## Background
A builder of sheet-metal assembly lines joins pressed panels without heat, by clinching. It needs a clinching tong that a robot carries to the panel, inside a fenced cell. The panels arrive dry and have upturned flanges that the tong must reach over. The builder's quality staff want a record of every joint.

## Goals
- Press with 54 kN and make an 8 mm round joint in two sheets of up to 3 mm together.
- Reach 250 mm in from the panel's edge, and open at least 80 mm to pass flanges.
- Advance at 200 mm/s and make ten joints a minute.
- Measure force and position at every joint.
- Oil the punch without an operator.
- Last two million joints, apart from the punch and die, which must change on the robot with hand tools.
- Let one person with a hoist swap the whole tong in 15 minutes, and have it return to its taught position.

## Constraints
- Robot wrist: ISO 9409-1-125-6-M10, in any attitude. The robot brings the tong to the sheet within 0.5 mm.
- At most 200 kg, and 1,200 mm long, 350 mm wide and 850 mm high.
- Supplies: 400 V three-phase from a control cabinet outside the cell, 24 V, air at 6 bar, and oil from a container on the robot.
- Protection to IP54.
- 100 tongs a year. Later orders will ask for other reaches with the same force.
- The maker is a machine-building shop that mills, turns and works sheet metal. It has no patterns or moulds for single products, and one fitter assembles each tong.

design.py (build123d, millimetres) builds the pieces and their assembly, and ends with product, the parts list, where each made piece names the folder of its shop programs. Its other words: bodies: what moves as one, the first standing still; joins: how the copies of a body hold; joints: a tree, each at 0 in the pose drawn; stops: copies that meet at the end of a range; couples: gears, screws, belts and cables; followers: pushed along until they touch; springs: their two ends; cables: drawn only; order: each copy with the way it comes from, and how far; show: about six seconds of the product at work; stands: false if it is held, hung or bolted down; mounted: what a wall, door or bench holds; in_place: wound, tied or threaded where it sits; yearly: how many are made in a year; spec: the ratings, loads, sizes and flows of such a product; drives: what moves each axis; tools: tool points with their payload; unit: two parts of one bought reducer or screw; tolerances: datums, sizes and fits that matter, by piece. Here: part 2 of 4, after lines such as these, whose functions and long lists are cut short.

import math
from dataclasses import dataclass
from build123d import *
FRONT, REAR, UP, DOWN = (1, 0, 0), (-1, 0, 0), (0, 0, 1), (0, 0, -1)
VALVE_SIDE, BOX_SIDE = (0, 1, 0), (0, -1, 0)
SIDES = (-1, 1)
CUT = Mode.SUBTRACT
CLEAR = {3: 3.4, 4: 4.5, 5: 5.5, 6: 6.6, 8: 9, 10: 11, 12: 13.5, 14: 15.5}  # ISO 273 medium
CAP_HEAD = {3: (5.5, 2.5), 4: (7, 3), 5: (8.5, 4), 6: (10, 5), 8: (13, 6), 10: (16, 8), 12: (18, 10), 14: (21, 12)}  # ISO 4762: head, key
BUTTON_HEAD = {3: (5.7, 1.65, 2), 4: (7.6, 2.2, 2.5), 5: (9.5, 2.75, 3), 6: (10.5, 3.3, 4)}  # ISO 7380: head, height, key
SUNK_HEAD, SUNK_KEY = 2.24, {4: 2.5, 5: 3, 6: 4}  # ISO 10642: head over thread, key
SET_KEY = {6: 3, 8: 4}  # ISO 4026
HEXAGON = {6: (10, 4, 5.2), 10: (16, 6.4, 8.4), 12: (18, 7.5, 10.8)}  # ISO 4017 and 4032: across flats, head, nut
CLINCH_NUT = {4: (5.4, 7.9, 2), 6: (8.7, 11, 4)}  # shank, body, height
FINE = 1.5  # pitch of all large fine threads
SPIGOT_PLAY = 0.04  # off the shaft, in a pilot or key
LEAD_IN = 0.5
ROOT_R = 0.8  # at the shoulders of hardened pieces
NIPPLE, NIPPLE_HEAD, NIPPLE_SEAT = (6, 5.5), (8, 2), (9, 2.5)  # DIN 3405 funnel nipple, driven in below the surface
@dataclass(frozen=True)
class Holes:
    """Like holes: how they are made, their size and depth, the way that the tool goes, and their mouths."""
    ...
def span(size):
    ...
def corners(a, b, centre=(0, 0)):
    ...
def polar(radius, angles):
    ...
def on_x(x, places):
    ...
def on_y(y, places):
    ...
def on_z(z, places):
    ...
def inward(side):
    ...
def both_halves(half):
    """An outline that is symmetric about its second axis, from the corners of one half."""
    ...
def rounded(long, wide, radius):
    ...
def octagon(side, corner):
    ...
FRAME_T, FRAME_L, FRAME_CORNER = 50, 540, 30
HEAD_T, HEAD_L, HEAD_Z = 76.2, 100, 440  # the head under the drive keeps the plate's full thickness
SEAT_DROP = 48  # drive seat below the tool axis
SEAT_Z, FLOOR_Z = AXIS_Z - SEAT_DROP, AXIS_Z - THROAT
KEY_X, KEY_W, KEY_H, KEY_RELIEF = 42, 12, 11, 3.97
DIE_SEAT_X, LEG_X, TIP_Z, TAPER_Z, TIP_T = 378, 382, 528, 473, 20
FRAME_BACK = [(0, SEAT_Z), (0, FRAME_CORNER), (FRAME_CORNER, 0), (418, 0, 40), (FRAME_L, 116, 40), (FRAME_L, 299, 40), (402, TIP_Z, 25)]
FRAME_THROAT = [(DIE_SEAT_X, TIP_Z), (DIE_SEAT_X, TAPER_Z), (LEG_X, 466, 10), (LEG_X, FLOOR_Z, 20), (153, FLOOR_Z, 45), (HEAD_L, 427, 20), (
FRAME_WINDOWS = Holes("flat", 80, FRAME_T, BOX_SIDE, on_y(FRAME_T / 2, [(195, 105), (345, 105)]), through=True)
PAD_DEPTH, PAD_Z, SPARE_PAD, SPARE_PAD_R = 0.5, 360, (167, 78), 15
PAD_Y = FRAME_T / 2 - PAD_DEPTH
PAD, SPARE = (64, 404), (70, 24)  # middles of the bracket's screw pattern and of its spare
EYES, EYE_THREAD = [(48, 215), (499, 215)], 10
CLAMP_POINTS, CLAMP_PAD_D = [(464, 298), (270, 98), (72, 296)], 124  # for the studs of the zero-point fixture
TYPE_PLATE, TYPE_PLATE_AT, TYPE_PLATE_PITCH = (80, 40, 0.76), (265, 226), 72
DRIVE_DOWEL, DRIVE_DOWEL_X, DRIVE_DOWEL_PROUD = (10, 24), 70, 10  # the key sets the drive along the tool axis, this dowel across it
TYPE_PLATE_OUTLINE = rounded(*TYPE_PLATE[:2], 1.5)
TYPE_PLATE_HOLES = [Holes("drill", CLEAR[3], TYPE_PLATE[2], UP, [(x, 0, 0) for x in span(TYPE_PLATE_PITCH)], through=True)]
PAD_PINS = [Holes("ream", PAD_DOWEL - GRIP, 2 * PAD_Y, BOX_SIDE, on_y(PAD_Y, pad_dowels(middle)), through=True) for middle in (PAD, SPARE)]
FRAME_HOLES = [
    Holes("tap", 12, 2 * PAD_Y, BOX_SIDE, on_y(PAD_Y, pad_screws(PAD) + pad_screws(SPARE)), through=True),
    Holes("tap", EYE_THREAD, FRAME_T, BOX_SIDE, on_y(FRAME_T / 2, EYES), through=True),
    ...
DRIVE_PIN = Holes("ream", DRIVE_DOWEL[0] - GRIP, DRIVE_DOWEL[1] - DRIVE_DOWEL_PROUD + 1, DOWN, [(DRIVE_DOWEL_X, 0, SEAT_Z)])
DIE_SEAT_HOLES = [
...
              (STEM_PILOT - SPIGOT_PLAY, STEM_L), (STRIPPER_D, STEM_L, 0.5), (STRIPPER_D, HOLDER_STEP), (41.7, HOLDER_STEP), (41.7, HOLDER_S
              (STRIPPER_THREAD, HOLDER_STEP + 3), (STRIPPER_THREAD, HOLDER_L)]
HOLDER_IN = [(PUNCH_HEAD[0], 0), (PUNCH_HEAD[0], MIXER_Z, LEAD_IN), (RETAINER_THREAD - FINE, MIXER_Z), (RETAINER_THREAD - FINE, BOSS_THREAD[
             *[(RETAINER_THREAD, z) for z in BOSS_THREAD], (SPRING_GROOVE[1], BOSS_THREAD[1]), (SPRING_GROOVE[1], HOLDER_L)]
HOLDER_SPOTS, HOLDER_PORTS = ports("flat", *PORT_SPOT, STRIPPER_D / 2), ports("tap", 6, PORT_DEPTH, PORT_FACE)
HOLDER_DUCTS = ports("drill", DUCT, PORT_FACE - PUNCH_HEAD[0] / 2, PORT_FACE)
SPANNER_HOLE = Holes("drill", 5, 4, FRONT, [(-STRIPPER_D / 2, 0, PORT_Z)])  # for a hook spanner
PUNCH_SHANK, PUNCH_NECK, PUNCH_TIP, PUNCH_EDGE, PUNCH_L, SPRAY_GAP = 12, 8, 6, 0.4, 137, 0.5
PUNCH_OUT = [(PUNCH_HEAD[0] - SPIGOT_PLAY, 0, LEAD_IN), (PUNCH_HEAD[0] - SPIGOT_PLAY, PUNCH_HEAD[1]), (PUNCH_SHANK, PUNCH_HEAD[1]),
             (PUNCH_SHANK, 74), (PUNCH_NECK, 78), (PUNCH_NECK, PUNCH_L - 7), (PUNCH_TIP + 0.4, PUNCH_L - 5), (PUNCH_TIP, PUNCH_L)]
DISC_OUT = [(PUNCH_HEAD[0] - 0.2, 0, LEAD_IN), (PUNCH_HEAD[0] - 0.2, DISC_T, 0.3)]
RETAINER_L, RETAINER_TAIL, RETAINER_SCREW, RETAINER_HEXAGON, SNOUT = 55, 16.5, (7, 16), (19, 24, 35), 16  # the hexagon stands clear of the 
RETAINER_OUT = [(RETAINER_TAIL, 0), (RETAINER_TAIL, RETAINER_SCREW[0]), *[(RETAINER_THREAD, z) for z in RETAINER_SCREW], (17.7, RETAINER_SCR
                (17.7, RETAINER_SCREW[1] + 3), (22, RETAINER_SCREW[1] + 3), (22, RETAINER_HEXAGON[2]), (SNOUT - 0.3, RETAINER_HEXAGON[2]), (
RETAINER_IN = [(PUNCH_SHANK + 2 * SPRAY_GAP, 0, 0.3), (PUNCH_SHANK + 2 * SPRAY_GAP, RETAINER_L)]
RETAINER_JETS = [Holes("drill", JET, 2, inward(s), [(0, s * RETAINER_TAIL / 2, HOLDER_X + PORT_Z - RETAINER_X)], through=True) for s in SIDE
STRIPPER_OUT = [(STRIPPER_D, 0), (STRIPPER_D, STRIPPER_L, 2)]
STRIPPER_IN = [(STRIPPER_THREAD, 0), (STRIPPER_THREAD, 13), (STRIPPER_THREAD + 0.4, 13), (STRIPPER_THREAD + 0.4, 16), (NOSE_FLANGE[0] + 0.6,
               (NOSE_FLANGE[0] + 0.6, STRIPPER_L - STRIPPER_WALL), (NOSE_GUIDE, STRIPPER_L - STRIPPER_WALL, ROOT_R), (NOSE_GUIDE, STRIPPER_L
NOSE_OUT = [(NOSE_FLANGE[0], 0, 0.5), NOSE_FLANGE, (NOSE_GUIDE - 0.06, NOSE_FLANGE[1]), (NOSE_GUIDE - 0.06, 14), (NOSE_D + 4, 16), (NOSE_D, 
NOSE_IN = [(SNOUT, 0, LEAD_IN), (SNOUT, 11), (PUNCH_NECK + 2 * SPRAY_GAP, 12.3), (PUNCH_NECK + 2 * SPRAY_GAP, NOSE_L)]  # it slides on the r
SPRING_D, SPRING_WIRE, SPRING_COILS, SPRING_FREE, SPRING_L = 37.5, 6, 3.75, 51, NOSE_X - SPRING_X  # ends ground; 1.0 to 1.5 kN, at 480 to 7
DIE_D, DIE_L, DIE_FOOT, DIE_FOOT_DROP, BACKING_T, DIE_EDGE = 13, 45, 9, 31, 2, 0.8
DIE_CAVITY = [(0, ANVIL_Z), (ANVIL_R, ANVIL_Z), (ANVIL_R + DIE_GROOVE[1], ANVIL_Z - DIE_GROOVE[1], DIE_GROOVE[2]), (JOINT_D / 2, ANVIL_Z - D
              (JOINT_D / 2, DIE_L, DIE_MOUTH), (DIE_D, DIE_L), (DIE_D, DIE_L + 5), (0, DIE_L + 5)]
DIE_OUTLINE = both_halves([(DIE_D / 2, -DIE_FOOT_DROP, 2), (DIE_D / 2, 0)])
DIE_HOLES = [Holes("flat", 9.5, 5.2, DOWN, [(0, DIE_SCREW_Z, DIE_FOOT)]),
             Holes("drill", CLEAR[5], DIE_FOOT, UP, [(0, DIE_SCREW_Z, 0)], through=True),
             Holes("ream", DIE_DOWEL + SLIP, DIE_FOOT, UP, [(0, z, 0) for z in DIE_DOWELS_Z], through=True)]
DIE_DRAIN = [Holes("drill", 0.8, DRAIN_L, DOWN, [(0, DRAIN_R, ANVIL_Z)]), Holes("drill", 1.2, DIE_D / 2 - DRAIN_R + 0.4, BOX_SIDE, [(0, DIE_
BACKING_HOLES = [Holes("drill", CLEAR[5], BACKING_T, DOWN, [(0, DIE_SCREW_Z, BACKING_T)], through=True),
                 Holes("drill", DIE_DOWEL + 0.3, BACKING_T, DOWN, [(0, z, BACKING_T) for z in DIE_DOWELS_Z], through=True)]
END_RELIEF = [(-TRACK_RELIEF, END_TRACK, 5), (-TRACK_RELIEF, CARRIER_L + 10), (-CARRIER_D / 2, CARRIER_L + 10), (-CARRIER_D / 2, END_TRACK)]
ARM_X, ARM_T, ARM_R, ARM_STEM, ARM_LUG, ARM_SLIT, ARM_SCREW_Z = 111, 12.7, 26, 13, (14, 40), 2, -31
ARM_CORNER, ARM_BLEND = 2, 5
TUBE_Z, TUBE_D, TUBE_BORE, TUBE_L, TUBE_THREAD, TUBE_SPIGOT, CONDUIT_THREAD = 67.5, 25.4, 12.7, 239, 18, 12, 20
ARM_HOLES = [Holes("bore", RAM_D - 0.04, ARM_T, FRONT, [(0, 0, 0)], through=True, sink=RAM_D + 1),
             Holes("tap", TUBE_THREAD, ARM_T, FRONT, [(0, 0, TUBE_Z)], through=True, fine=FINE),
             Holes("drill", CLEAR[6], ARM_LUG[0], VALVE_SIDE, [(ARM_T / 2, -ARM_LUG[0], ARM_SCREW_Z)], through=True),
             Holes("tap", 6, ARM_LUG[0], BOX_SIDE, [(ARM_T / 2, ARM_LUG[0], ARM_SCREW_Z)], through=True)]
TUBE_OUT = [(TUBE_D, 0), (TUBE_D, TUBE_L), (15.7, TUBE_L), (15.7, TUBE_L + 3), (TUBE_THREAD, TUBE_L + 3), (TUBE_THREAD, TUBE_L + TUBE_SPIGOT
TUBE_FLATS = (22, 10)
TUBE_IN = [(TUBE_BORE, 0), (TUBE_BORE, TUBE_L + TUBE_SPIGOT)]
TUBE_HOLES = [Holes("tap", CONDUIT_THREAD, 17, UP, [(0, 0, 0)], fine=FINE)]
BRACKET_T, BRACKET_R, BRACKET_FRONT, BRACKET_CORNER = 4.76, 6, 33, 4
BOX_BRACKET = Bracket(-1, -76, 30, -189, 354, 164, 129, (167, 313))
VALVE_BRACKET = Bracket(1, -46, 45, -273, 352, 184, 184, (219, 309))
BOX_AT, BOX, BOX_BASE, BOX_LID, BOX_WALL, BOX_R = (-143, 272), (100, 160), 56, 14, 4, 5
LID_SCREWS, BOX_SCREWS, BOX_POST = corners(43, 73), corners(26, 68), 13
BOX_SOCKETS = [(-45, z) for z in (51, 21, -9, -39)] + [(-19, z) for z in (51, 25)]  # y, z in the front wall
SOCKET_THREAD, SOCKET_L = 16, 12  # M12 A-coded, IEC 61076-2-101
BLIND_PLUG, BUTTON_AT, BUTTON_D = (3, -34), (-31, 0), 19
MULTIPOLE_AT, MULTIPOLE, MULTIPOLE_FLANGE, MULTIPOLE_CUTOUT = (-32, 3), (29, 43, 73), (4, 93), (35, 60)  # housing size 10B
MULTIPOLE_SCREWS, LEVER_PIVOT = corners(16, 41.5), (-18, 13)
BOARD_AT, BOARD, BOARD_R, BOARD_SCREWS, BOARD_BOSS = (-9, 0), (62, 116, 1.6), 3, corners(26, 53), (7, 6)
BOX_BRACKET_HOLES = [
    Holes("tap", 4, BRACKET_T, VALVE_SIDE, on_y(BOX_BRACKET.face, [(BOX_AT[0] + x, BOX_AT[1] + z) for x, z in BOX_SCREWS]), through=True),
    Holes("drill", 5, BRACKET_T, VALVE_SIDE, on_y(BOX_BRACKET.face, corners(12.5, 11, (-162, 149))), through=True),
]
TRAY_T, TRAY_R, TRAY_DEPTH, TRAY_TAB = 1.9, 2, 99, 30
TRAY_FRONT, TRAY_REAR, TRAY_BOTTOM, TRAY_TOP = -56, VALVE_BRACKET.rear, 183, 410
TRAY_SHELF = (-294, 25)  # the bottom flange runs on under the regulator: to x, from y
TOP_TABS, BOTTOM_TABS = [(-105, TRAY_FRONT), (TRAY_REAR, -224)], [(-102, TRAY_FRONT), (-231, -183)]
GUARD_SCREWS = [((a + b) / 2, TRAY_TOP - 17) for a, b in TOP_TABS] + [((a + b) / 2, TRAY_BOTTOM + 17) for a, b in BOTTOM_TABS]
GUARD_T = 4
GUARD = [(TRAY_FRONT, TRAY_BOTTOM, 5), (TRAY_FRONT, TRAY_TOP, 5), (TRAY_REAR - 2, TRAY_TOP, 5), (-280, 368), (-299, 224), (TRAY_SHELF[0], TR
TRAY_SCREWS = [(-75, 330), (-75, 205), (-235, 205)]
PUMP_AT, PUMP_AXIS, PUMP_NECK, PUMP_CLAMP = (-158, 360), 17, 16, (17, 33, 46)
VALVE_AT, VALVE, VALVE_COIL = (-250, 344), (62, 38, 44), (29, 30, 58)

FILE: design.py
PUMP_SCREWS, VALVE_SCREWS = [(0, side * 17) for side in SIDES], [(19, 17), (5, -15)]
PUMP_POINTS, VALVE_POINTS = ([(at[0] + x, at[1] + z) for x, z in screws] for at, screws in ((PUMP_AT, PUMP_SCREWS), (VALVE_AT, VALVE_SCREWS)))
BACK_NUTS = [p for p in PUMP_POINTS + VALVE_POINTS if p[1] > VALVE_BRACKET.top]
BACK_TAPS = [p for p in PUMP_POINTS + VALVE_POINTS if p not in BACK_NUTS]
REGULATOR_AT, REGULATOR, REGULATOR_SCREWS = (-275, 60), (54, 40, 42), [(side * 11, 0) for side in SIDES]
SHELF_SCREWS = [(REGULATOR_AT[0] + x, REGULATOR_AT[1] + y) for x, y in REGULATOR_SCREWS]
HOLDER_AT, CONDUIT_HOLDER, CONDUIT_HOLDER_SCREWS, CONDUIT_Z = (-179, 28), (24, 48, 38), [(-15, side * 18) for side in SIDES], 24
TOP_NUTS = [(HOLDER_AT[0] + x, HOLDER_AT[1] + y) for x, y in CONDUIT_HOLDER_SCREWS]
HOSE_HOLE_X, HOSE_GROMMET = -135, (12, 16, 20)  # bore, groove, rim
AIR_THREAD, RUBBER_GRIP = 9.7, 0.5  # G1/8; a rubber bush is so much larger than its hole
VALVE_BRACKET_HOLES = [
    Holes("tap", 4, BRACKET_T, BOX_SIDE, on_y(VALVE_BRACKET.face, TRAY_SCREWS), through=True),
    Holes("tap", 4, BRACKET_T, BOX_SIDE, on_y(VALVE_BRACKET.face, BACK_TAPS), through=True),
    Holes("drill", 4.5, BRACKET_T, BOX_SIDE, on_y(VALVE_BRACKET.face, [(VALVE_BRACKET.rear + 9, z) for z in range(210, 331, 20)]), through=True),
]
TRAY_HOLES = [
    Holes("drill", CLEAR[4], TRAY_T, BOX_SIDE, on_y(TRAY_T, TRAY_SCREWS), through=True),
    Holes("drill", CLEAR[4], TRAY_T, BOX_SIDE, on_y(TRAY_T, BACK_TAPS), through=True),
    Holes("drill", CLINCH_NUT[4][0], TRAY_T, VALVE_SIDE, on_y(0, BACK_NUTS), through=True),
    Holes("drill", CLINCH_NUT[4][0], TRAY_T, UP, on_z(TRAY_TOP - TRAY_T, TOP_NUTS), through=True),
    Holes("drill", CLEAR[4], TRAY_T, UP, on_z(TRAY_BOTTOM, SHELF_SCREWS), through=True),
    Holes("drill", CLINCH_NUT[6][0], TRAY_T, VALVE_SIDE, on_y(TRAY_DEPTH - TRAY_T, GUARD_SCREWS), through=True),
    Holes("drill", HOSE_GROMMET[1], TRAY_T, DOWN, [(HOSE_HOLE_X, HOLDER_AT[1], TRAY_TOP)], through=True),
]
GUARD_HOLES = [Holes("drill", 7.5, GUARD_T, BOX_SIDE, on_y(GUARD_T, GUARD_SCREWS), through=True)]
CONDUIT_HOLDER_HOLES = [Holes("drill", CLEAR[4], TRAY_T, DOWN, on_z(TRAY_T, CONDUIT_HOLDER_SCREWS), through=True),
                        Holes("drill", CONDUIT_THREAD + 0.5, TRAY_T, REAR, [(0, 0, CONDUIT_Z)], through=True)]


# ---------------------------------------------------------------- bought parts
EYE_BOLT = (17, 25, 8, 45, 25)  # DIN 580 M10: thread length, collar, its height, ring outside and inside
PULLEY_RECESS = (30, 9.5)
SCREW_KEY_X, MOTOR_KEY_X = PULLEY_X + PULLEY_W / 2, PULLEY_X + 25
SCREW_STEPS = [(12, SCREW_REAR), (REAR_BEARING[0], BELT_HOUSING_X - REAR_BEARING[2] + 0.5), (FRONT_BEARING[0], BELT_HOUSING_X + 0.5),
               (28, SUPPORT_X + SUPPORT_WASHER[2]), (LOCK_NUT[0], LOCK_NUT_X - 2), (COLLAR[0], COLLAR_X), (SCREW_D, COLLAR_X + COLLAR[1])]  # diameter, from x
GEARS_Z, GEAR_PILOT_L, MOTOR_SHAFT_L = 45, 8, 30
GEARBOX_HOLES = [Holes("tap", 6, GEARBOX_FLANGE, UP, on_z(0, MOTOR_SCREWS), through=True)]
BAND_HOLES = [Holes("tap", 6, 13, DOWN, on_z(GEARBOX_L + BAND_L, MOTOR_SCREWS))]
GEAR_SHAFT_HOLES = [Holes("tap", 8, 19, UP, [(0, 0, GEAR_SHAFT_END)])]
MOTOR_HOLES = [Holes("drill", CLEAR[6], MOTOR_FLANGE, DOWN, on_z(MOTOR_FLANGE, MOTOR_SCREWS), through=True)]
MOTOR_SOCKET_Y, M23, SOCKET_PAD = 15, 23, MOTOR_W / 2 + 6
EARTH_STUD = (34, -14, RESOLVER[0] + 1)
MOTOR_SOCKET_HOLES = [Holes("tap", CONDUIT_THREAD, 8, REAR, [(SOCKET_PAD, side * MOTOR_SOCKET_Y, MOTOR_SOCKETS) for side in SIDES], through=True, fine=FINE)]
M12_IN, M12_PLUG_L, SOCKET_PROUD = 8, 60, 9  # engaged length of an M12 x 1 coupling
SPLITTER_Y, SPLITTER_STUB = -11, 7
SPLITTER_MOUTHS = [Holes("tap", 12, M12_IN + 0.5, (-way, 0, 0), [(way * (SPLITTER[0] / 2 + SPLITTER_STUB), SPLITTER_Y, z) for z in zs], through=True, fine=1)
                   for way, zs in ((-1, [2]), (1, span(2 * SPLITTER_PORTS)))]
SPLITTER_HOLES = [Holes("drill", CLEAR[4], SPLITTER[1], VALVE_SIDE, [(0, -SPLITTER[1], 0)], through=True)]
BOX_WALL_HOLES = [Holes("tap", SOCKET_THREAD, BOX_WALL, REAR, on_x(BOX[0] / 2, BOX_SOCKETS), through=True, fine=FINE),
                  Holes("tap", CONDUIT_THREAD, BOX_WALL, DOWN, on_z(BOX[1] / 2, [BLIND_PLUG]), through=True, fine=FINE),
                  Holes("tap", 4, BOX_WALL, FRONT, on_x(-BOX[0] / 2, [(MULTIPOLE_AT[0] + y, MULTIPOLE_AT[1] + z) for y, z in MULTIPOLE_SCREWS]), through=True)]
BOX_FLOOR_HOLES = [Holes("drill", CLEAR[4], BOX_WALL, VALVE_SIDE, on_y(-BOX_WALL, BOX_SCREWS), through=True),
                   Holes("tap", 3, 5.5, VALVE_SIDE, on_y(-BOX_WALL - BOARD_BOSS[1], [(BOARD_AT[0] + x, BOARD_AT[1] + z) for x, z in BOARD_SCREWS])),
                   Holes("tap", 4, 13, VALVE_SIDE, on_y(-BOX_BASE, LID_SCREWS))]
LID_FACE = -BOX_BASE - BOX_LID
LID_HOLES = [Holes("flat", 8, 4.5, VALVE_SIDE, on_y(LID_FACE, LID_SCREWS)), Holes("drill", CLEAR[4], BOX_LID, VALVE_SIDE, on_y(LID_FACE, LID_SCREWS), through=True),
             Holes("tap", BUTTON_D, BOX_WALL, VALVE_SIDE, on_y(LID_FACE, [BUTTON_AT]), through=True, fine=1)]
MULTIPOLE_HOLES = [Holes("drill", CLEAR[4], MULTIPOLE_FLANGE[0], FRONT, on_x(-MULTIPOLE_FLANGE[0], MULTIPOLE_SCREWS), through=True)]
ELBOW, AIR_ELBOW, HOSE_D = (6, 10, 7, 18, 8), (AIR_THREAD, 15, 8, 26, 14), 4  # thread, body, height and length of the outlet, hexagon
ELBOW_IN = 5
PUMP_D, PUMP_L = 28, 50
PUMP_HOLES = [Holes("drill", CLEAR[4], PUMP_CLAMP[1], BOX_SIDE, on_y(PUMP_CLAMP[1], PUMP_SCREWS), through=True)]
PUMP_PORTS = [Holes("tap", 6, ELBOW_IN + 1, REAR, [(PUMP_CLAMP[0] / 2 + PUMP_L + 8, PUMP_AXIS, 0)], through=True),
              Holes("tap", 6, ELBOW_IN + 1, FRONT, [(-PUMP_CLAMP[0] / 2 - 6, PUMP_AXIS, 0)], through=True),
              Holes("tap", 6, ELBOW_IN + 1, UP, [(PUMP_CLAMP[0] / 2 + PUMP_L / 2, PUMP_AXIS, -PUMP_D / 2 - 1)], through=True)]  # oil out, air in, and oil in
VALVE_PORT_X, VALVE_PORT_Y = 18, (8, 28)
VALVE_HOLES = [Holes("drill", CLEAR[4], VALVE[1], BOX_SIDE, on_y(VALVE[1], VALVE_SCREWS), through=True)]
VALVE_PORTS = [Holes("tap", 6, ELBOW_IN + 1, UP, [(VALVE_PORT_X, y, -VALVE[2] / 2) for y in VALVE_PORT_Y], through=True),
               Holes("tap", 6, ELBOW_IN + 1, DOWN, [(VALVE_PORT_X - 10, VALVE_PORT_Y[1], VALVE[2] / 2)], through=True)]
REGULATOR_PORTS = [Holes("tap", AIR_THREAD, ELBOW_IN + 1, inward(s), [(-5, s * REGULATOR[1] / 2, 15)], through=True, fine=0.91) for s in SIDES]
REGULATOR_HOLES = [Holes("tap", 4, 8, UP, on_z(0, REGULATOR_SCREWS)), Holes("tap", AIR_THREAD, 9, DOWN, [(0, 0, REGULATOR[2])], through=True, fine=0.91)]
GAUGE, KNOB, TAG = (40, 10, 27), (27, 32), (46, 13, 1.5)  # gauge: case, neck and case height
REGULATOR_NECK, WRAP = 10, (13, 16, 14)

# ================================================================ features
def outline(points, plane=Plane.XY):
    """A sketch through corners (u, v) or (u, v, radius)."""
    with BuildSketch() as sketch:
        Polygon(*[p[:2] for p in points], align=None)
        for u, v, radius in (p for p in points if len(p) == 3):
            fillet(sketch.vertices().sort_by_distance((u, v, 0))[0], radius)
    return plane * sketch.sketch


def prism(points, plane, start, end, mode=Mode.ADD):
    extrude(outline(points, plane.offset(start)), amount=end - start, dir=plane.z_dir, mode=mode)


def across(points, y0, y1, mode=Mode.ADD):
    """An outline in x and z, extruded from y0 to y1."""
    prism(points, Plane.XZ, -max(y0, y1), -min(y0, y1), mode)


def block(xs, ys, zs, mode=Mode.ADD):
    with Locations(tuple(sum(pair) / 2 for pair in (xs, ys, zs))):
        Box(*(abs(b - a) for a, b in (xs, ys, zs)), mode=mode)


def rod(at, along, d, length, mode=Mode.ADD):
    with Locations(Plane(at, z_dir=along)):
        Cylinder(d / 2, length, align=(Align.CENTER, Align.CENTER, Align.MIN), mode=mode)


def disc(d, start, end, mode=Mode.ADD):
    rod((0, 0, start), UP, d, end - start, mode)


def hexagon(flats, start, end, mode=Mode.ADD):
    prism(polar(flats / math.sqrt(3), range(0, 360, 60)), Plane.XY, start, end, mode)


def slot(plane, length, width, depth, mode=Mode.ADD):
    with BuildSketch(plane) as sketch:
        SlotOverall(length, width)
    extrude(sketch.sketch, amount=depth, mode=mode)


def chamfered(outside, inside=()):
    """The outside and the bore of a round piece as (diameter, z), with the chamfers of (diameter, z, chamfer) worked out."""
    inside = list(inside) or [(0, outside[0][1])]
    if inside[-1][1] < outside[-1][1]:
        inside.append((0, outside[-1][1]))
    loop = list(outside) + inside[::-1]
    made = []
    for k, (d, z, *size) in enumerate(loop):
        here = Vector(d / 2, z)
        ways = [(Vector(p[0] / 2, p[1]) - here).normalized() * size[0] for p in (loop[k - 1], loop[(k + 1) % len(loop)])] if size else [Vector()]
        made.append([(2 * (here + way).X, (here + way).Y) for way in ways])
    return sum(made[:len(outside)], []), sum(made[len(outside):], [])[::-1]


def turned(outside, inside=(), mode=Mode.ADD):
    if inside and inside[0][1] > outside[0][1]:
        inside = [(0, outside[0][1]), *inside]
    outside, inside = chamfered(outside, inside)
    revolve(outline([(d / 2, z) for d, z in outside + inside[::-1]], Plane.XZ), Axis.Z, mode=mode)


def ring(bore, d, start, end, edge=0, mode=Mode.ADD):
    edge = (edge,) if edge else ()
    turned([(d, start, *edge), (d, end, *edge)], [(bore, start), (bore, end)], mode)


def drill(table):
    for holes in table:
        over = 0.01 if holes.through else 0
        wall = [(holes.sink, 0), (holes.d, (holes.sink - holes.d) / 2)] if holes.sink else [(holes.d, 0)]
        wall.append((holes.d, holes.depth + over))
        if holes.drilled > holes.depth:
            wall += [(holes.core, holes.depth), (holes.core, holes.drilled)]
        with BuildPart() as cutter:
            turned(wall)
        with Locations(*[Plane(mouth, z_dir=holes.along) for mouth in holes.at]):
            add(cutter.part, mode=CUT)


def round_root(piece, d, z):
    fillet(piece.edges().filter_by(GeomType.CIRCLE).filter_by(lambda e: abs(e.radius - d / 2) + abs(e.center().Z - z) < 0.01), ROOT_R)


def break_edges(face, size):
    chamfer(face.outer_wire().edges(), size)


# ================================================================ frame, bracket and coupling
def make_c_frame():
    half, key = FRAME_T / 2, (KEY_W - SPIGOT_PLAY) / 2
    with BuildPart() as frame:
        across(FRAME_BACK + FRAME_THROAT, *span(HEAD_T))
        across([(KEY_X + u, z) for u, z in both_halves([(key, SEAT_Z), (key, SEAT_Z + KEY_H - LEAD_IN), (key - LEAD_IN, SEAT_Z + KEY_H)])], *span(HEAD_T))
        for side in SIDES:
            block((0, FRAME_L), (side * half, side * HEAD_T), (0, HEAD_Z), CUT)
            block((DIE_SEAT_X, FRAME_L), (side * half, side * HEAD_T), (0, TIP_Z), CUT)
            prism([(side * half, TAPER_Z), (side * half, TIP_Z), (side * TIP_T / 2, TIP_Z)], Plane.YZ, DIE_SEAT_X, FRAME_L, CUT)
            block((0, SPARE_PAD[0]), (side * PAD_Y, side * half), (PAD_Z, HEAD_Z), CUT)
            across([(0, 0), (SPARE_PAD[0], 0), (*SPARE_PAD, SPARE_PAD_R), (0, SPARE_PAD[1])], side * PAD_Y, side * half, CUT)
            slot(Plane((KEY_X + side * (key + KEY_RELIEF / 2), HEAD_T / 2, SEAT_Z + 1), UP, BOX_SIDE), KEY_RELIEF + 2, KEY_RELIEF, HEAD_T, CUT)
        for x, z in CLAMP_POINTS[:2]:
            rod((x, half, z), BOX_SIDE, CLAMP_PAD_D, PAD_DEPTH, CUT)
        drill([FRAME_WINDOWS, DRIVE_PIN] + PAD_PINS + FRAME_HOLES + DIE_SEAT_HOLES)
    return frame.part


def make_type_plate():
    with BuildPart() as plate:
        prism(TYPE_PLATE_OUTLINE, Plane.XY, 0, TYPE_PLATE[2])
        drill(TYPE_PLATE_HOLES)
    return plate.part


def make_cheek():
    with BuildPart() as cheek:
        prism([(x - PAD[0], z - PAD[1], *r) for x, z, *r in CHEEK], Plane.XY, 0, CHEEK_T)
        for x, z, d in CHEEK_WINDOWS:
            rod((x - PAD[0], z - PAD[1], 0), UP, d, CHEEK_T, CUT)
        drill(CHEEK_HOLES)
    return cheek.part


def make_top_plate():
    with BuildPart() as plate:
        prism(octagon(TOP_W, TOP_CORNER), Plane.XY, 0, TOP_T)
        drill(TOP_HOLES)
    return plate.part


def make_rear_web():
    with BuildPart() as web:
        block(span(2 * CHEEK_INSIDE), span(WEB_H), (0, TOP_T))
        drill(WEB_HOLES)
    return web.part


def make_roof_web():
    with BuildPart() as web:
        block((0, ROOF_L), span(2 * CHEEK_INSIDE), (0, CHEEK_T))
        rod((*ROOF_WINDOW_AT, 0), UP, GREASE_WINDOW, CHEEK_T, CUT)
    return web.part


def make_cheek_spacer():
    with BuildPart() as spacer:
        prism(SPACER_OUTLINE, Plane.XY, 0, SPACER_T)
        drill(SPACER_HOLES)
    return spacer.part


def make_adapter_plate():
    with BuildPart() as plate:
        prism(ADAPTER, Plane.XY, 0, ADAPTER_T)
        break_edges(plate.faces().sort_by(Axis.Z)[0], ADAPTER_EDGE)
        drill(ADAPTER_HOLES)
    return plate.part


def make_dovetail_plate():
    with BuildPart() as plate:
        prism(both_halves(DOVETAIL_FLANK), Plane.YZ, *span(DOVETAIL_L))
        for long, wide in ((SEAT_RELIEF[0], DOVETAIL_W), (DOVETAIL_L, SEAT_RELIEF[1])):
            block(span(long), span(wide), (DOVETAIL_T - SEAT_RELIEF_DEPTH, DOVETAIL_T), CUT)
        drill(DOVETAIL_HOLES)
    return plate.part


def make_robot_plate():
    flank, spigot = DOVETAIL_W / 2, ISO_PILOT[0] - SPIGOT_PLAY / 2
    with BuildPart() as plate:
        prism(ROBOT_PLATE, Plane.XY, -LIP_H, ROBOT_PLATE_T)
        turned([(ISO_LAND_D, ROBOT_PLATE_T), (ISO_LAND_D, ISO_FACE_Z), (spigot, ISO_FACE_Z), (spigot, ISO_FACE_Z + ISO_PILOT[1], 2 * LEAD_IN)])
        for z, way in ((ROBOT_PLATE_T, -1), (-LIP_H, 1)):
            prism([(LIP_Y, z), (LIP_Y + LIP_BEVEL, z), (LIP_Y, z + way * LIP_BEVEL)], Plane.YZ, *span(TOP_W), CUT)
        prism([(-flank, 0), (LIP_EDGE, 1 - LIP_H), (LIP_EDGE, -LIP_H), (HEEL_Y, -LIP_H), (HEEL_Y, 0)], Plane.YZ, *span(TOP_W), CUT)
        block(span(TOP_W), (HEEL_Y - HOOK_L, HEEL_Y), (HOOK_Z, ROBOT_PLATE_T), CUT)  # rebate for the bar's hook
        across(both_halves([(STOP_MOUTH, -LIP_H), (STOP_SLOT / 2, STOP_FLARE - LIP_H), (STOP_SLOT / 2, 0)]), LIP_Y, 0, CUT)  # takes the stop pin
        drill(ROBOT_PLATE_HOLES)
    return plate.part


def make_clamp_bar():
    upper, lower = CLAMP_BEVELS
    hook = [(CLAMP_RELIEF, HOOK_Z), (LEAD_IN - HOOK_L, HOOK_Z), (-HOOK_L, HOOK_Z + LEAD_IN), (-HOOK_L, ROBOT_PLATE_T)]
    back = [(CLAMP_T - upper, ROBOT_PLATE_T), (CLAMP_T, ROBOT_PLATE_T - upper), (CLAMP_T, lower - LIP_H), (CLAMP_T - lower, -LIP_H)]
    wedge = [(WEDGE_TIP, -LIP_H), (WEDGE_TIP, 1 - LIP_H), (WEDGE_ROOT, WEDGE_TOP), (CLAMP_RELIEF, WEDGE_TOP)]
    with BuildPart() as bar:
        prism(hook + back + wedge, Plane.YZ, *span(CLAMP_L))
        prism(CLAMP_PLAN, Plane.XY, -LIP_H, ROBOT_PLATE_T, Mode.INTERSECT)
        drill(CLAMP_HOLES)
    return bar.part


# ================================================================ drive
def pilot(d, x, along, length):
    """A spigot with its lead-in."""
    with BuildPart() as spigot:
        turned([(d - SPIGOT_PLAY, 0), (d - SPIGOT_PLAY, length, LEAD_IN)])
    with Locations(Plane((x, 0, 0), z_dir=along)):
        add(spigot.part)

def make_drive_flange():
    h = BODY / 2
    with BuildPart() as flange:
        prism(FLANGE_OUTLINE, Plane.YZ, 0, FLANGE_L)
        pilot(PILOT_D, 0, REAR, PILOT_L)
        for ledge in LEDGES:
            prism(ledge, Plane.XY, FLANGE_LEDGE, h, CUT)
        block((FLANGE_L - FLANGE_NOSE, FLANGE_L), span(BODY), (FLANGE_NOSE_Z, h), CUT)
        keyway = both_halves([(KEY_W / 2 + KEYWAY_EDGE, 0), (KEY_W / 2, KEYWAY_EDGE), (KEY_W / 2, KEYWAY_H)])
        across([(KEY_X - FLANGE_X + u, v - SEAT_DROP) for u, v in keyway], *span(BODY), CUT)
        slot(Plane((DRIVE_DOWEL_X - FLANGE_X, 0, -SEAT_DROP), FRONT, UP), *DOWEL_SLOT, CUT)
        drill(FLANGE_HOLES)
    return flange.part


def make_screw_housing():
    with BuildPart() as housing:
        prism(octagon(BODY, BODY_CORNER), Plane.YZ, 0, HOUSING_L)
        rod((0, 0, 0), FRONT, BODY_BORE, HOUSING_L, CUT)
        for mouth in on_x(0, TIE_RODS):
            rod(mouth, FRONT, TIE_HOLE, HOUSING_L, CUT)
        slot(Plane((GUIDE_X - HOUSING_X, BODY / 2, 0), FRONT, BOX_SIDE), GUIDE_L, GUIDE_W, BODY, CUT)
        drill(HOUSING_HOLES + GREASE_PORT)
    return housing.part


def make_guide_key():
    with BuildPart() as key:
        slot(Plane.XY, *GUIDE_KEY, GUIDE_H)
        break_edges(key.faces().sort_by(Axis.Z)[0], LEAD_IN)
        drill(GUIDE_KEY_HOLES)
    return key.part


def make_guide_cover():
    with BuildPart() as cover:
        slot(Plane.XY, *GUIDE_COVER)
        drill(GUIDE_COVER_HOLES)
    return cover.part


def make_switch_cover():
    floor = -BODY / 2 - SWITCH_POCKET_DEPTH
    with BuildPart() as cover:
        prism(SWITCH_COVER, Plane.YZ, 0, CORNER_COVER_L)
        rod((CORNER_COVER_L / 2, 0, BELLY_Z + BELLY_R), BOX_SIDE, 2 * BELLY_R, BODY, Mode.INTERSECT)
        prism(SWITCH_POCKET, Plane.XY, floor, -BODY / 2, CUT)
        block((0, SWITCH_POCKET[1][0] / 2), [SWITCH_LEAD[0] + u for u in span(SWITCH_LEAD[1])], (floor, -BODY / 2), CUT)
        drill(SWITCH_COVER_HOLES)
    return cover.part


def make_corner_cover():
    with BuildPart() as cover:
        prism(CORNER_COVER, Plane.YZ, 0, CORNER_COVER_L)
        drill(CORNER_COVER_HOLES)
    return cover.part


def make_bearing_housing():
    with BuildPart() as housing:
        prism(octagon(BODY, BODY_CORNER), Plane.YZ, 0, BEARING_HOUSING_L)
        pilot(PILOT_D, BEARING_HOUSING_L, FRONT, PILOT_L)
        pilot(REAR_PILOT_D, 0, REAR, REAR_PILOT_L)
        drill([WASHER_ROOM] + BEARING_HOUSING_HOLES)
    return housing.part


def make_thrust_ring():
    with BuildPart() as backing:
        turned(THRUST_RING_OUT, THRUST_RING_IN)
    return backing.part


def make_buffer():
    with BuildPart() as buffer:
        ring(*BUFFER[:2], 0, BUFFER[2])
    return buffer.part


def make_belt_housing():
    with BuildPart() as housing:
        prism(BELT_OUTLINE, Plane.YZ, 0, BELT_HOUSING_L - BLOCK_CHAMFER)
        with BuildSketch(Plane.YZ.offset(BELT_HOUSING_L - BLOCK_CHAMFER)):
            add(outline([p[:2] for p in BELT_OUTLINE]))
        extrude(amount=BLOCK_CHAMFER, taper=45)
        prism(BELT_OUTLINE, Plane.YZ, 0, BELT_HOUSING_L, Mode.INTERSECT)
        block((BELT_HOUSING_LOW, BELT_HOUSING_L), span(2 * BELT_HALF), (BELT_BOTTOM, BLOCK_UNDER), CUT)
        prism(BELT_ROOM, Plane.YZ, 0, BELT_DEPTH, CUT)
        for y, z in PLATE_SCREWS:
            slot(Plane((BELT_DEPTH, y, z - CENTRES), UP, FRONT), CLEAR[6] + PLATE_TRAVEL, CLEAR[6], BELT_HOUSING_LOW - BELT_DEPTH, CUT)
        drill(BELT_HOUSING_HOLES)
    return housing.part


def make_belt_cover():
    with BuildPart() as cover:
        prism(BELT_OUTLINE, Plane.YZ, 0, COVER_T)
        break_edges(cover.faces().sort_by(Axis.X)[0], COVER_EDGE)
        drill(COVER_HOLES)
    return cover.part


def make_end_cap():
    with BuildPart() as cap:
        turned(CAP_OUT, CAP_IN)
        drill(CAP_HOLES)
    return cap.part


def make_motor_plate():
    with BuildPart() as plate:
        prism(MOTOR_PLATE_OUTLINE, Plane.XY, 0, MOTOR_PLATE_T)
        drill([MOTOR_PLATE_BORE] + MOTOR_PLATE_HOLES)
    return plate.part


def make_ram():
    with BuildPart() as ram:
        turned(RAM_OUT)
        round_root(ram, *RAM_OUT[2])
        drill(RAM_HOLES)
    return ram.part


def make_nut_carrier():
    with BuildPart() as carrier:
        turned(CARRIER_OUT, CARRIER_IN)
        for side in SIDES:
            block(span(CARRIER_GROOVE[0]), (side * CARRIER_GROOVE[1], side * CARRIER_D), (0, CARRIER_L), CUT)
            block((-side * SWITCH_TRACK[0], -side * CARRIER_D), (side * SWITCH_TRACK[1], side * CARRIER_D), (0, CARRIER_L), CUT)
        across(END_RELIEF, SWITCH_TRACK[1], CARRIER_D, CUT)
        drill(CARRIER_HOLES + CARRIER_NIPPLE + KEY_FEEDS)
    return carrier.part


def make_clamp_ring():
    with BuildPart() as clamp:
        turned(RING_OUT, RING_IN)
        block(span(RING_THREAD), span(RING_SLOT[0]), (0, RING_SLOT[1]), CUT)
    return clamp.part


# ================================================================ tools
def make_punch_holder():
    with BuildPart() as holder:
        turned(HOLDER_OUT, HOLDER_IN)
        ring(*SPRING_GROOVE, SPRING_SEAT, BOSS_THREAD[1], mode=CUT)
        drill(HOLDER_SPOTS + HOLDER_PORTS + HOLDER_DUCTS + [SPANNER_HOLE])
    return holder.part


def make_backing_disc():
    with BuildPart() as backing:
        turned(DISC_OUT)
    return backing.part


def make_punch():
    with BuildPart() as punch:
        turned(PUNCH_OUT)
        round_root(punch, *PUNCH_OUT[2])
        fillet(punch.faces().sort_by(Axis.Z)[-1].edges(), PUNCH_EDGE)
    return punch.part


def spanner_flats(count, flats, start, end):
    with Locations((0, 0, (start + end) / 2)), PolarLocations(flats, count, 90):
        Box(flats, flats, end - start, mode=CUT)


def make_punch_retainer():
    with BuildPart() as retainer:
        turned(RETAINER_OUT, RETAINER_IN)
        spanner_flats(6, *RETAINER_HEXAGON)
        drill(RETAINER_JETS)
    return retainer.part


def make_stripper_body():
    with BuildPart() as body:
        turned(STRIPPER_OUT, STRIPPER_IN)
        spanner_flats(2, STRIPPER_FLATS[0], STRIPPER_L - STRIPPER_FLATS[1], STRIPPER_L)
    return body.part


def make_stripper_nose():
    with BuildPart() as nose:
        turned(NOSE_OUT, NOSE_IN)
        for root in (NOSE_OUT[2], NOSE_OUT[5]):
            round_root(nose, *root)
    return nose.part


def make_stripper_spring():
    with BuildPart() as spring:
        ring(SPRING_D - 2 * SPRING_WIRE, SPRING_D, 0, SPRING_L)
    return spring.part


def die_foot():
    with BuildSketch() as foot:
        add(outline(DIE_OUTLINE))
        Circle(DIE_D / 2)
    return foot.sketch


def make_die():
    with BuildPart() as die:
        turned([(3 * DIE_FOOT_DROP, 0), (3 * DIE_FOOT_DROP, DIE_FOOT), (DIE_D, DIE_FOOT), (DIE_D, DIE_L, DIE_EDGE)])
        round_root(die, DIE_D, DIE_FOOT)
        extrude(die_foot(), amount=DIE_L, mode=Mode.INTERSECT)
        revolve(outline(DIE_CAVITY, Plane.XZ), Axis.Z, mode=CUT)
        drill(DIE_HOLES + DIE_DRAIN)
    return die.part


def make_backing_plate():
    with BuildPart() as plate:
        extrude(die_foot(), amount=BACKING_T)
        drill(BACKING_HOLES)
    return plate.part


def make_hose_arm():
    with BuildPart() as arm:
        with BuildSketch(Plane.YZ) as shape:
            Circle(ARM_R)
            with Locations((0, TUBE_Z / 2)):
                SlotCenterToCenter(TUBE_Z, 2 * ARM_STEM, rotation=90)
            with Locations((0, -ARM_LUG[1] / 2)):
                RectangleRounded(2 * ARM_LUG[0], ARM_LUG[1], ARM_CORNER)
            fillet(shape.vertices().filter_by(lambda v: abs(math.hypot(v.X, v.Y) - ARM_R) < 0.01 and abs(v.X) < ARM_R - 1), ARM_BLEND)
        extrude(amount=ARM_T)
        block((0, ARM_T), span(ARM_SLIT), (-ARM_LUG[1], 0), CUT)
        drill(ARM_HOLES)
    return arm.part


def make_hose_tube():
    with BuildPart() as tube:
        turned(TUBE_OUT, TUBE_IN)
        spanner_flats(2, TUBE_FLATS[0], TUBE_L - TUBE_FLATS[1], TUBE_L)
        drill(TUBE_HOLES)
    return tube.part


# ================================================================ installation
def stepped_sheet(b):
    prism(b.section, Plane.XY, b.bottom, b.top)
    across([p for p in b.outline if p[:2] != (b.web_x + BRACKET_R, b.bottom_front)], 0, b.face, Mode.INTERSECT)


def make_box_bracket():
    with BuildPart() as bracket:
        stepped_sheet(BOX_BRACKET)
        drill([BOX_BRACKET.screws] + BOX_BRACKET_HOLES)
    return bracket.part


def make_valve_bracket():
    with BuildPart() as bracket:
        stepped_sheet(VALVE_BRACKET)
        drill([VALVE_BRACKET.screws] + VALVE_BRACKET_HOLES)
    return bracket.part


def make_box_rib():
    with BuildPart() as rib:
        prism(BOX_BRACKET.rib, Plane.XY, *span(BRACKET_T))
    return rib.part


def make_valve_rib():
    with BuildPart() as rib:
        prism(VALVE_BRACKET.rib, Plane.XY, *span(BRACKET_T))
    return rib.part


def make_valve_tray():
    t, r, edge = TRAY_T, TRAY_R, TRAY_DEPTH - TRAY_T - TRAY_R
    with BuildPart() as tray:
        prism([(edge, TRAY_TOP), (0, TRAY_TOP, r + t), (0, TRAY_BOTTOM, r + t), (edge, TRAY_BOTTOM), (edge, TRAY_BOTTOM + t), (t, TRAY_BOTTOM + t, r),
               (t, TRAY_TOP - t, r), (edge, TRAY_TOP - t)], Plane.YZ, TRAY_REAR, TRAY_FRONT)
        block((TRAY_SHELF[0], TRAY_REAR), (TRAY_SHELF[1], edge), (TRAY_BOTTOM, TRAY_BOTTOM + t))
        for z, way, tabs in ((TRAY_TOP, -1, TOP_TABS), (TRAY_BOTTOM, 1, BOTTOM_TABS)):
            for tab in tabs:
                prism([(edge - 1, z), (TRAY_DEPTH, z, r + t), (TRAY_DEPTH, z + way * TRAY_TAB), (TRAY_DEPTH - t, z + way * TRAY_TAB),
                       (TRAY_DEPTH - t, z + way * t, r), (edge - 1, z + way * t)], Plane.YZ, *tab)
        drill(TRAY_HOLES)
    return tray.part


def make_guard():
    with BuildPart() as guard:
        across(GUARD, 0, GUARD_T)
        drill(GUARD_HOLES)
    return guard.part


def make_conduit_holder():
    (foot, wide, high), t, r = CONDUIT_HOLDER, TRAY_T, TRAY_R
    with BuildPart() as holder:
        across([(-foot, 0), (0, 0, r + t), (0, high), (-t, high), (-t, t, r), (-foot, t)], *span(wide))
        drill(CONDUIT_HOLDER_HOLES)
    return holder.part


def make_board():
    with BuildPart() as board:
        prism(rounded(*BOARD[:2], BOARD_R), Plane.XY, 0, BOARD[2])
        with Locations(*BOARD_SCREWS):
            Hole(1.6)
    return board.part


# ================================================================ fasteners
def shank(d, length):
    turned([(d, -length, 0.1 * d), (d, 0)])


def make_cap_screw(d, length):
    head, key = CAP_HEAD[d]
    with BuildPart() as screw:
        shank(d, length)
        turned([(head, 0), (head, d, 0.1 * d)])
        hexagon(key, d / 2, d, CUT)
    return screw.part


def make_button_screw(d, length):
    head, high, key = BUTTON_HEAD[d]
    with BuildPart() as screw:
        shank(d, length)
        revolve(outline([(0, 0), (head / 2, 0), (head / 2, 0.2 * high), (0.35 * head, high, 0.5 * d), (0, high)], Plane.XZ), Axis.Z)
        hexagon(key, 0.3 * high, high, CUT)
    return screw.part


def make_sunk_screw(d, length):
    with BuildPart() as screw:
        turned([(d, -length, 0.1 * d), (d, -(SUNK_HEAD - 1) * d / 2), (SUNK_HEAD * d, 0)])
        hexagon(SUNK_KEY[d], -0.4 * d, 0, CUT)
    return screw.part


def make_set_screw(d, length):
    with BuildPart() as screw:
        shank(d, length)
        hexagon(SET_KEY[d], -0.45 * d, 0, CUT)
    return screw.part


def make_hexagon_bolt(d, length):
    with BuildPart() as bolt:
        shank(d, length)
        hexagon(HEXAGON[d][0], 0, HEXAGON[d][1])
    return bolt.part


def make_nut(d, flats, height):
    with BuildPart() as nut:
        hexagon(flats, 0, height)
        disc(d, 0, height, CUT)
    return nut.part


def make_ring(bore, d, height):
    with BuildPart() as piece:
        ring(bore, d, 0, height)
    return piece.part


def make_dowel(d, length):
    with BuildPart() as dowel:
        turned([(d, 0, 0.08 * d), (d, length, 0.08 * d)])
    return dowel.part


def make_tie_rod():
    with BuildPart() as tie:
        shank(10, TIE_L)
    return tie.part


def make_clinch_nut(d):
    neck, body, height = CLINCH_NUT[d]
    with BuildPart() as nut:
        turned([(neck, -0.9), (neck, 0), (body, 0), (body, height)], [(d, -0.9), (d, height)])
    return nut.part


def make_eye_bolt():
    length, collar, high, outer, inner = EYE_BOLT
    with BuildPart() as bolt:
        shank(EYE_THREAD, length)
        turned([(collar, 0), (collar, 0.45 * high), (6, high)])
        with Locations(Location((0, 0, outer / 2 + 0.5), (90, 0, 0))):
            Torus((outer + inner) / 4, (outer - inner) / 4)
    return bolt.part


def key_at(size, shaft, z, mode=Mode.ADD):
    """A parallel key in its seat, on the +y side of a shaft."""
    width, height, length, depth = size
    slot(Plane((0, shaft / 2 - depth, z), UP, VALVE_SIDE), length, width, height, mode)


def make_key(size, shaft):
    with BuildPart() as key:
        key_at(size, shaft, 0)
    return key.part


# ================================================================ bearings, screw and belt
def make_bearing_ring(size, inner):
    bore, d, width, shoulder = size
    with BuildPart() as race:
        if inner:
            ring(bore, shoulder, 0, width)
        else:
            ring(shoulder + 0.4, d, 0, width, 0.5)
            for z in (0, width - 0.6):
                ring(shoulder, d - 6, z, z + 0.6, mode=CUT)  # the shields stand back from the faces
    return race.part


def make_thrust_race(size):
    bore, d, height = size
    with BuildPart() as race:
        ring(bore + 2, d, 0, height / 3)
        ring(bore + 4, d - 4, height / 3, 2 * height / 3 - 0.02)
    return race.part


def make_thrust_washer(size):
    bore, d, height = size
    with BuildPart() as washer:
        ring(bore, d, 2 * height / 3, height)
    return washer.part


def make_load_cell():
    bore, d, height = LOAD_CELL
    with BuildPart() as cell:
        turned([(d, 0, LEAD_IN), (d, 4), (d - 12, 4), (d - 12, height - 4), (d, height - 4), (d, height, LEAD_IN)], [(bore, 0), (bore, height)])
        block((d / 2 - 4, d / 2), span(CELL_DOWEL[0] + 0.3), (0, 4), CUT)
        rod((-CELL_SOCKET, 0, height / 2), FRONT, CELL_PLUG[0] + 1, CELL_SOCKET - d / 2 + 7)
        with Locations(Plane((-CELL_SOCKET, 0, height / 2), z_dir=REAR)):
            add(make_cell_plug(), mode=CUT)
    return cell.part


def make_cell_plug():
    (body, long), (nose, deep) = CELL_PLUG, CELL_NOSE
    with BuildPart() as plug:
        turned([(nose, -deep), (nose, 1.5 - deep), (nose + 0.6, 2.5 - deep), (nose, 2.5 - deep), (nose, 0), (body, 0), (body, long, 1.5)])  # with its latch
    return plug.part


def make_lock_nut():
    bore, d, height = LOCK_NUT
    with BuildPart() as nut:
        ring(bore, d, 0, height, 1)
        with PolarLocations(d / 2, 4):
            Box(4, 5, 2 * height, mode=CUT)
    return nut.part


def make_vent_filter():
    with BuildPart() as vent:
        disc(VENT_FILTER[0], 0, VENT_FILTER[1])
    return vent.part


def make_wiper():
    with BuildPart() as wiper:
        turned([(WIPER_OD, 0), (WIPER_OD, WIPER_L), (RAM_D + 1.5, WIPER_L + 2)], [(RAM_D + 3, 0), (RAM_D, WIPER_L), (RAM_D, WIPER_L + 2)])
    return wiper.part

def make_screw_shaft():
    ends = [x for _, x in SCREW_STEPS[1:]] + [SCREW_TIP]
    with BuildPart() as shaft:
        turned([(d, x - SCREW_REAR, LEAD_IN)[:3 if x in (SCREW_REAR, SCREW_TIP) else 2] for (d, start), end in zip(SCREW_STEPS, ends) for x in (start, end)])
        round_root(shaft, PUSH_BEARING[0], COLLAR_X - SCREW_REAR)
        round_root(shaft, SCREW_D, COLLAR_X + COLLAR[1] - SCREW_REAR)
        key_at(SCREW_KEY, FRONT_BEARING[0], SCREW_KEY_X - SCREW_REAR, CUT)
    return shaft.part


def make_roller_nut():
    roller, d = SCREW_D / 3, NUT_D - SPIGOT_PLAY
    with BuildPart() as nut:
        turned([(d, 0, LEAD_IN), (d, NUT_L, LEAD_IN)], [(SCREW_D + 1, 0), (SCREW_D + 1, 6), (SCREW_D + 2 * roller - 0.2, 6),
                                                     (SCREW_D + 2 * roller - 0.2, NUT_L - 6), (SCREW_D + 1, NUT_L - 6), (SCREW_D + 1, NUT_L)])
        ring(d - 2 * NUT_GROOVE[1], d, *[GREASE_Z - RING_L + u for u in span(NUT_GROOVE[0])], mode=CUT)
        rod((0, 0, GREASE_Z - RING_L), REAR, 3, d, CUT)
        for x, y in polar((SCREW_D + roller) / 2 + 0.03, range(0, 360, 360 // ROLLERS)):
            rod((x, y, 7), UP, roller, NUT_L - 14)
        for side in SIDES:
            rod((side * (NUT_D / 2 - NUT_DIMPLE), 0, NUT_L / 2), (side, 0, 0), 8.1, NUT_DIMPLE, CUT)
    return nut.part


def on_belt(s):
    """The point of the belt's pitch line s along it, and the angle of its outward normal there."""
    straight, leave = CENTRES * math.cos(BELT_LEAN), math.pi / 2 - BELT_LEAN
    wrap = 2 * leave * MOTOR_R
    if s < straight:
        centre, radius, angle, run = 0, SCREW_R, leave, s
    elif s < straight + wrap:
        centre, radius, angle, run = CENTRES, MOTOR_R, leave - (s - straight) / MOTOR_R, 0
    elif s < 2 * straight + wrap:
        centre, radius, angle, run = CENTRES, MOTOR_R, -leave, s - straight - wrap
    else:
        centre, radius, angle, run = 0, SCREW_R, -leave - (s - 2 * straight - wrap) / SCREW_R, 0
    return (centre + radius * math.cos(angle) + run * math.sin(angle), radius * math.sin(angle) - run * math.cos(angle)), math.degrees(angle)


def belt_tooth(play=0):
    """A tooth about the pitch line, pointing to -x."""
    half = [(u + play, v + play) for u, v in BELT_TOOTH] + [(BELT_TOOTH[-1][0] + play, -0.5)]
    return outline([(-BELT_LAND - v, u) for u, v in both_halves(half)])


def make_belt():
    with BuildPart() as belt:
        with BuildSketch():
            for off, mode in ((BELT_BACK, Mode.ADD), (-BELT_LAND, CUT)):
                (a, b), = polar(SCREW_R + off, [90 - math.degrees(BELT_LEAN)])
                (c, d), = polar(MOTOR_R + off, [90 - math.degrees(BELT_LEAN)])
                with BuildLine():
                    Line((a, b), (CENTRES + c, d))
                    ThreePointArc((CENTRES + c, d), (CENTRES + MOTOR_R + off, 0), (CENTRES + c, -d))
                    Line((CENTRES + c, -d), (a, -b))
                    ThreePointArc((a, -b), (-SCREW_R - off, 0), (a, b))
                make_face(mode=mode)
            with Locations(*[Location(*on_belt((k + 0.5) * BELT_PITCH)) for k in range(BELT_TEETH)]):
                add(belt_tooth())
        extrude(amount=BELT_W)
    return belt.part


def pulley(teeth, meshing, bore, key, flange_z):
    """A pulley with one flange, turned so that the belt's tooth number `meshing` lies in a groove."""
    radius, (rim, thick) = teeth * BELT_PITCH / (2 * math.pi), PULLEY_FLANGE
    with BuildSketch() as section:
        Circle(radius - BELT_LAND - 0.02)
        with PolarLocations(radius, teeth, on_belt((meshing + 0.5) * BELT_PITCH)[1]):
            add(belt_tooth(0.15), mode=CUT)
    extrude(section.sketch, amount=PULLEY_W)
    disc(2 * (radius - BELT_LAND + rim), flange_z, flange_z + thick)
    disc(bore, -PULLEY_W, 2 * PULLEY_W, CUT)
    block(span(key[0]), (0, bore / 2 + key[1] - key[3] + 0.3), (-PULLEY_W, 2 * PULLEY_W), CUT)


def make_screw_pulley():
    with BuildPart() as wheel:
        disc(PULLEY_HUB[0] + 1, 0, PULLEY_W + PULLEY_HUB[1])
        disc(REAR_BEARING[3] + 2, -PULLEY_HUB[1], 0)
        pulley(SCREW_TEETH, BELT_TEETH - 1, FRONT_BEARING[0], SCREW_KEY, PULLEY_W - PULLEY_FLANGE[1])
    return wheel.part


def make_motor_pulley():
    with BuildPart() as wheel:
        pulley(MOTOR_TEETH, BELT_TEETH // 3, GEAR_SHAFT, MOTOR_KEY, 0)
        disc(PULLEY_RECESS[0], 0, PULLEY_RECESS[1], CUT)
    return wheel.part


# ================================================================ gearbox and motor
def corner_pockets(start, end):
    for y, z in corners(MOTOR_W / 2, MOTOR_W / 2):
        with BuildSketch(Plane((y, z, start))) as pocket:
            RectangleRounded(MOTOR_W - 2 * MOTOR_GROOVE, MOTOR_W - 2 * MOTOR_GROOVE, 5)
        extrude(pocket.sketch, amount=end - start, mode=CUT)


def make_gearbox_housing():
    with BuildPart() as housing:
        prism(octagon(MOTOR_W, MOTOR_CORNER / 2), Plane.XY, 0, GEARBOX_L)
        turned([(MOTOR_PILOT - SPIGOT_PLAY, -GEAR_PILOT_L, LEAD_IN), (MOTOR_PILOT - SPIGOT_PLAY, 0)])
        corner_pockets(GEARBOX_FLANGE, GEARBOX_FLANGE + GEARBOX_POCKET)
        disc(GEAR_JOURNAL + 0.1, -GEAR_PILOT_L, GEARBOX_L, CUT)
        disc((GEAR_RATIO - 1) * SUN_D + 0.2, GEARS_Z - 10, GEARBOX_L, CUT)  # ring gear
        drill(GEARBOX_HOLES)
    return housing.part


def make_gearbox_band():
    with BuildPart() as band:
        prism(octagon(MOTOR_W, MOTOR_CORNER / 2), Plane.XY, GEARBOX_L, GEARBOX_L + BAND_L)
        disc(MOTOR_PILOT, GEARBOX_L, GEARBOX_L + BAND_L, CUT)
        block(span(62), (MOTOR_W / 2, MOTOR_W / 2 + 0.8), (GEARBOX_L + 6, GEARBOX_L + BAND_L - 6))  # rating plate
        for side in SIDES:
            rod((side * 27, MOTOR_W / 2, GEARBOX_L + BAND_L / 2), VALVE_SIDE, 4, 1.8)
        drill(BAND_HOLES)
    return band.part


def make_gearbox_output():
    shoulder, planet = PULLEY_X + PULLEY_W - GEARBOX_X, (GEAR_RATIO - 2) * SUN_D / 2
    with BuildPart() as output:
        turned([(GEAR_SHAFT, GEAR_SHAFT_END, LEAD_IN), (GEAR_SHAFT, shoulder), (GEAR_JOURNAL, shoulder), (GEAR_JOURNAL, GEARS_Z - 9), (60, GEARS_Z - 9), (60, GEARS_Z)])
        for x, y in polar((SUN_D + planet) / 2 + 0.05, range(0, 360, 90)):
            rod((x, y, GEARS_Z), UP, planet, PLANET_W)
        key_at(MOTOR_KEY, GEAR_SHAFT, MOTOR_KEY_X - GEARBOX_X, CUT)
        drill(GEAR_SHAFT_HOLES)
    return output.part


def make_gearbox_sun():
    hub, end = GEARBOX_L + 3, GEARBOX_L + BAND_L
    with BuildPart() as sun:
        turned([(SUN_D, GEARS_Z + 0.5), (SUN_D, hub), (40, hub), (40, end - 4)], [(0, end - MOTOR_SHAFT_L - 1), (MOTOR_SHAFT, end - MOTOR_SHAFT_L - 1), (MOTOR_SHAFT, end - 4, LEAD_IN)])
    return sun.part


def make_motor_housing():
    end = MOTOR_L + MOTOR_CAP[1]
    with BuildPart() as housing:
        prism(octagon(MOTOR_W, MOTOR_CORNER / 2), Plane.XY, 0, MOTOR_L)
        corner_pockets(MOTOR_FLANGE, MOTOR_L)
        with PolarLocations(MOTOR_W / 2, 4), Locations(*[(0, side * 17, (MOTOR_FLANGE + MOTOR_L) / 2) for side in SIDES]):
            Cylinder(1.5, MOTOR_L - MOTOR_FLANGE, mode=CUT)  # flutes of the extruded case
        with PolarLocations(MOTOR_W / 2, 4), Locations((0, 0, STACK[1])):
            Box(1, MOTOR_W, 0.8, mode=CUT)  # seam of the brake housing
        turned([(MOTOR_CAP[0], MOTOR_L), (MOTOR_CAP[0], end, 2)])
        turned([(MOTOR_PILOT - SPIGOT_PLAY, -3, LEAD_IN), (MOTOR_PILOT - SPIGOT_PLAY, 0)])
        block((MOTOR_W / 2 - 2, SOCKET_PAD), span(2 * MOTOR_GROOVE), [MOTOR_SOCKETS + u for u in span(48)])
        block((20, MOTOR_W / 2 - 2), span(2 * MOTOR_SOCKET_Y + 10), (STACK[1] + 2, RESOLVER[0] + 1), CUT)  # room for the leads
        disc(MOTOR_SHAFT + 0.1, -3, RESOLVER[0], CUT)
        disc(MOTOR_BORE, MOTOR_FLANGE + 3, BRAKE[1], CUT)
        disc(MOTOR_CAP[0] - 10, RESOLVER[0], RESOLVER[1] + 1, CUT)
        drill(MOTOR_HOLES + MOTOR_SOCKET_HOLES)
    return housing.part


def make_motor_socket(poles, pin):
    proud = MOTOR_SOCKET_DROP - SOCKET_PAD
    with BuildPart() as socket:
        turned([(CONDUIT_THREAD, -6, LEAD_IN), (CONDUIT_THREAD, 0), (M23, 0), (M23, proud, LEAD_IN)], [(0, proud - 10), (M23 - 4, proud - 10), (M23 - 4, proud)])
        block((M23 / 2 - 3, M23 / 2 - 1), span(2), (0, proud - 1))  # key
        for x, y in polar(6, range(0, 360, 360 // poles)):
            rod((x, y, proud - 10), UP, pin, 7)
    return socket.part


def make_earth_stud():
    with BuildPart() as stud:
        disc(4, 0, 7)
        hexagon(7, 0, 4)
    return stud.part


def make_motor_stator():
    with BuildPart() as stator:
        ring(ROTOR_D + 1, MOTOR_BORE, *STACK)
        ring(ROTOR_D + 4, MOTOR_BORE - 4, STACK[0] - 10, STACK[1] + 10, 3)  # winding heads
    return stator.part


def make_motor_rotor():
    with BuildPart() as rotor:
        turned([(MOTOR_SHAFT, -MOTOR_SHAFT_L, LEAD_IN), (MOTOR_SHAFT, STACK[0]), (ROTOR_D, STACK[0]), (ROTOR_D, STACK[1]), (MOTOR_SHAFT, STACK[1]), (MOTOR_SHAFT, RESOLVER[1])])
    return rotor.part


def make_motor_ring(d, start, end):
    """The brake or the resolver, round the motor's shaft."""
    with BuildPart() as piece:
        ring(MOTOR_SHAFT + 0.6, d, start, end, 1)
    return piece.part


# ================================================================ sensors, connectors and junction box
def make_switch():
    with BuildPart() as switch:
        turned([(8, 0, 0.3), (8, SWITCH_L, 0.3)])
    return switch.part


def make_grease_nipple():
    (d, long), (head, high) = NIPPLE, NIPPLE_HEAD
    with BuildPart() as nipple:
        turned([(d + 0.05, -long, LEAD_IN), (d + 0.05, 0), (head, 0), (head, high)], [(2, -long), (2, 0), (head - 2, high)])
    return nipple.part


def make_grease_plug():
    d, long, collar, high, key = GREASE_PLUG
    with BuildPart() as plug:
        turned([(d, -long, LEAD_IN), (d, 0), (collar, 0), (collar, high, LEAD_IN)])
        hexagon(key, high - key, high, CUT)
    return plug.part
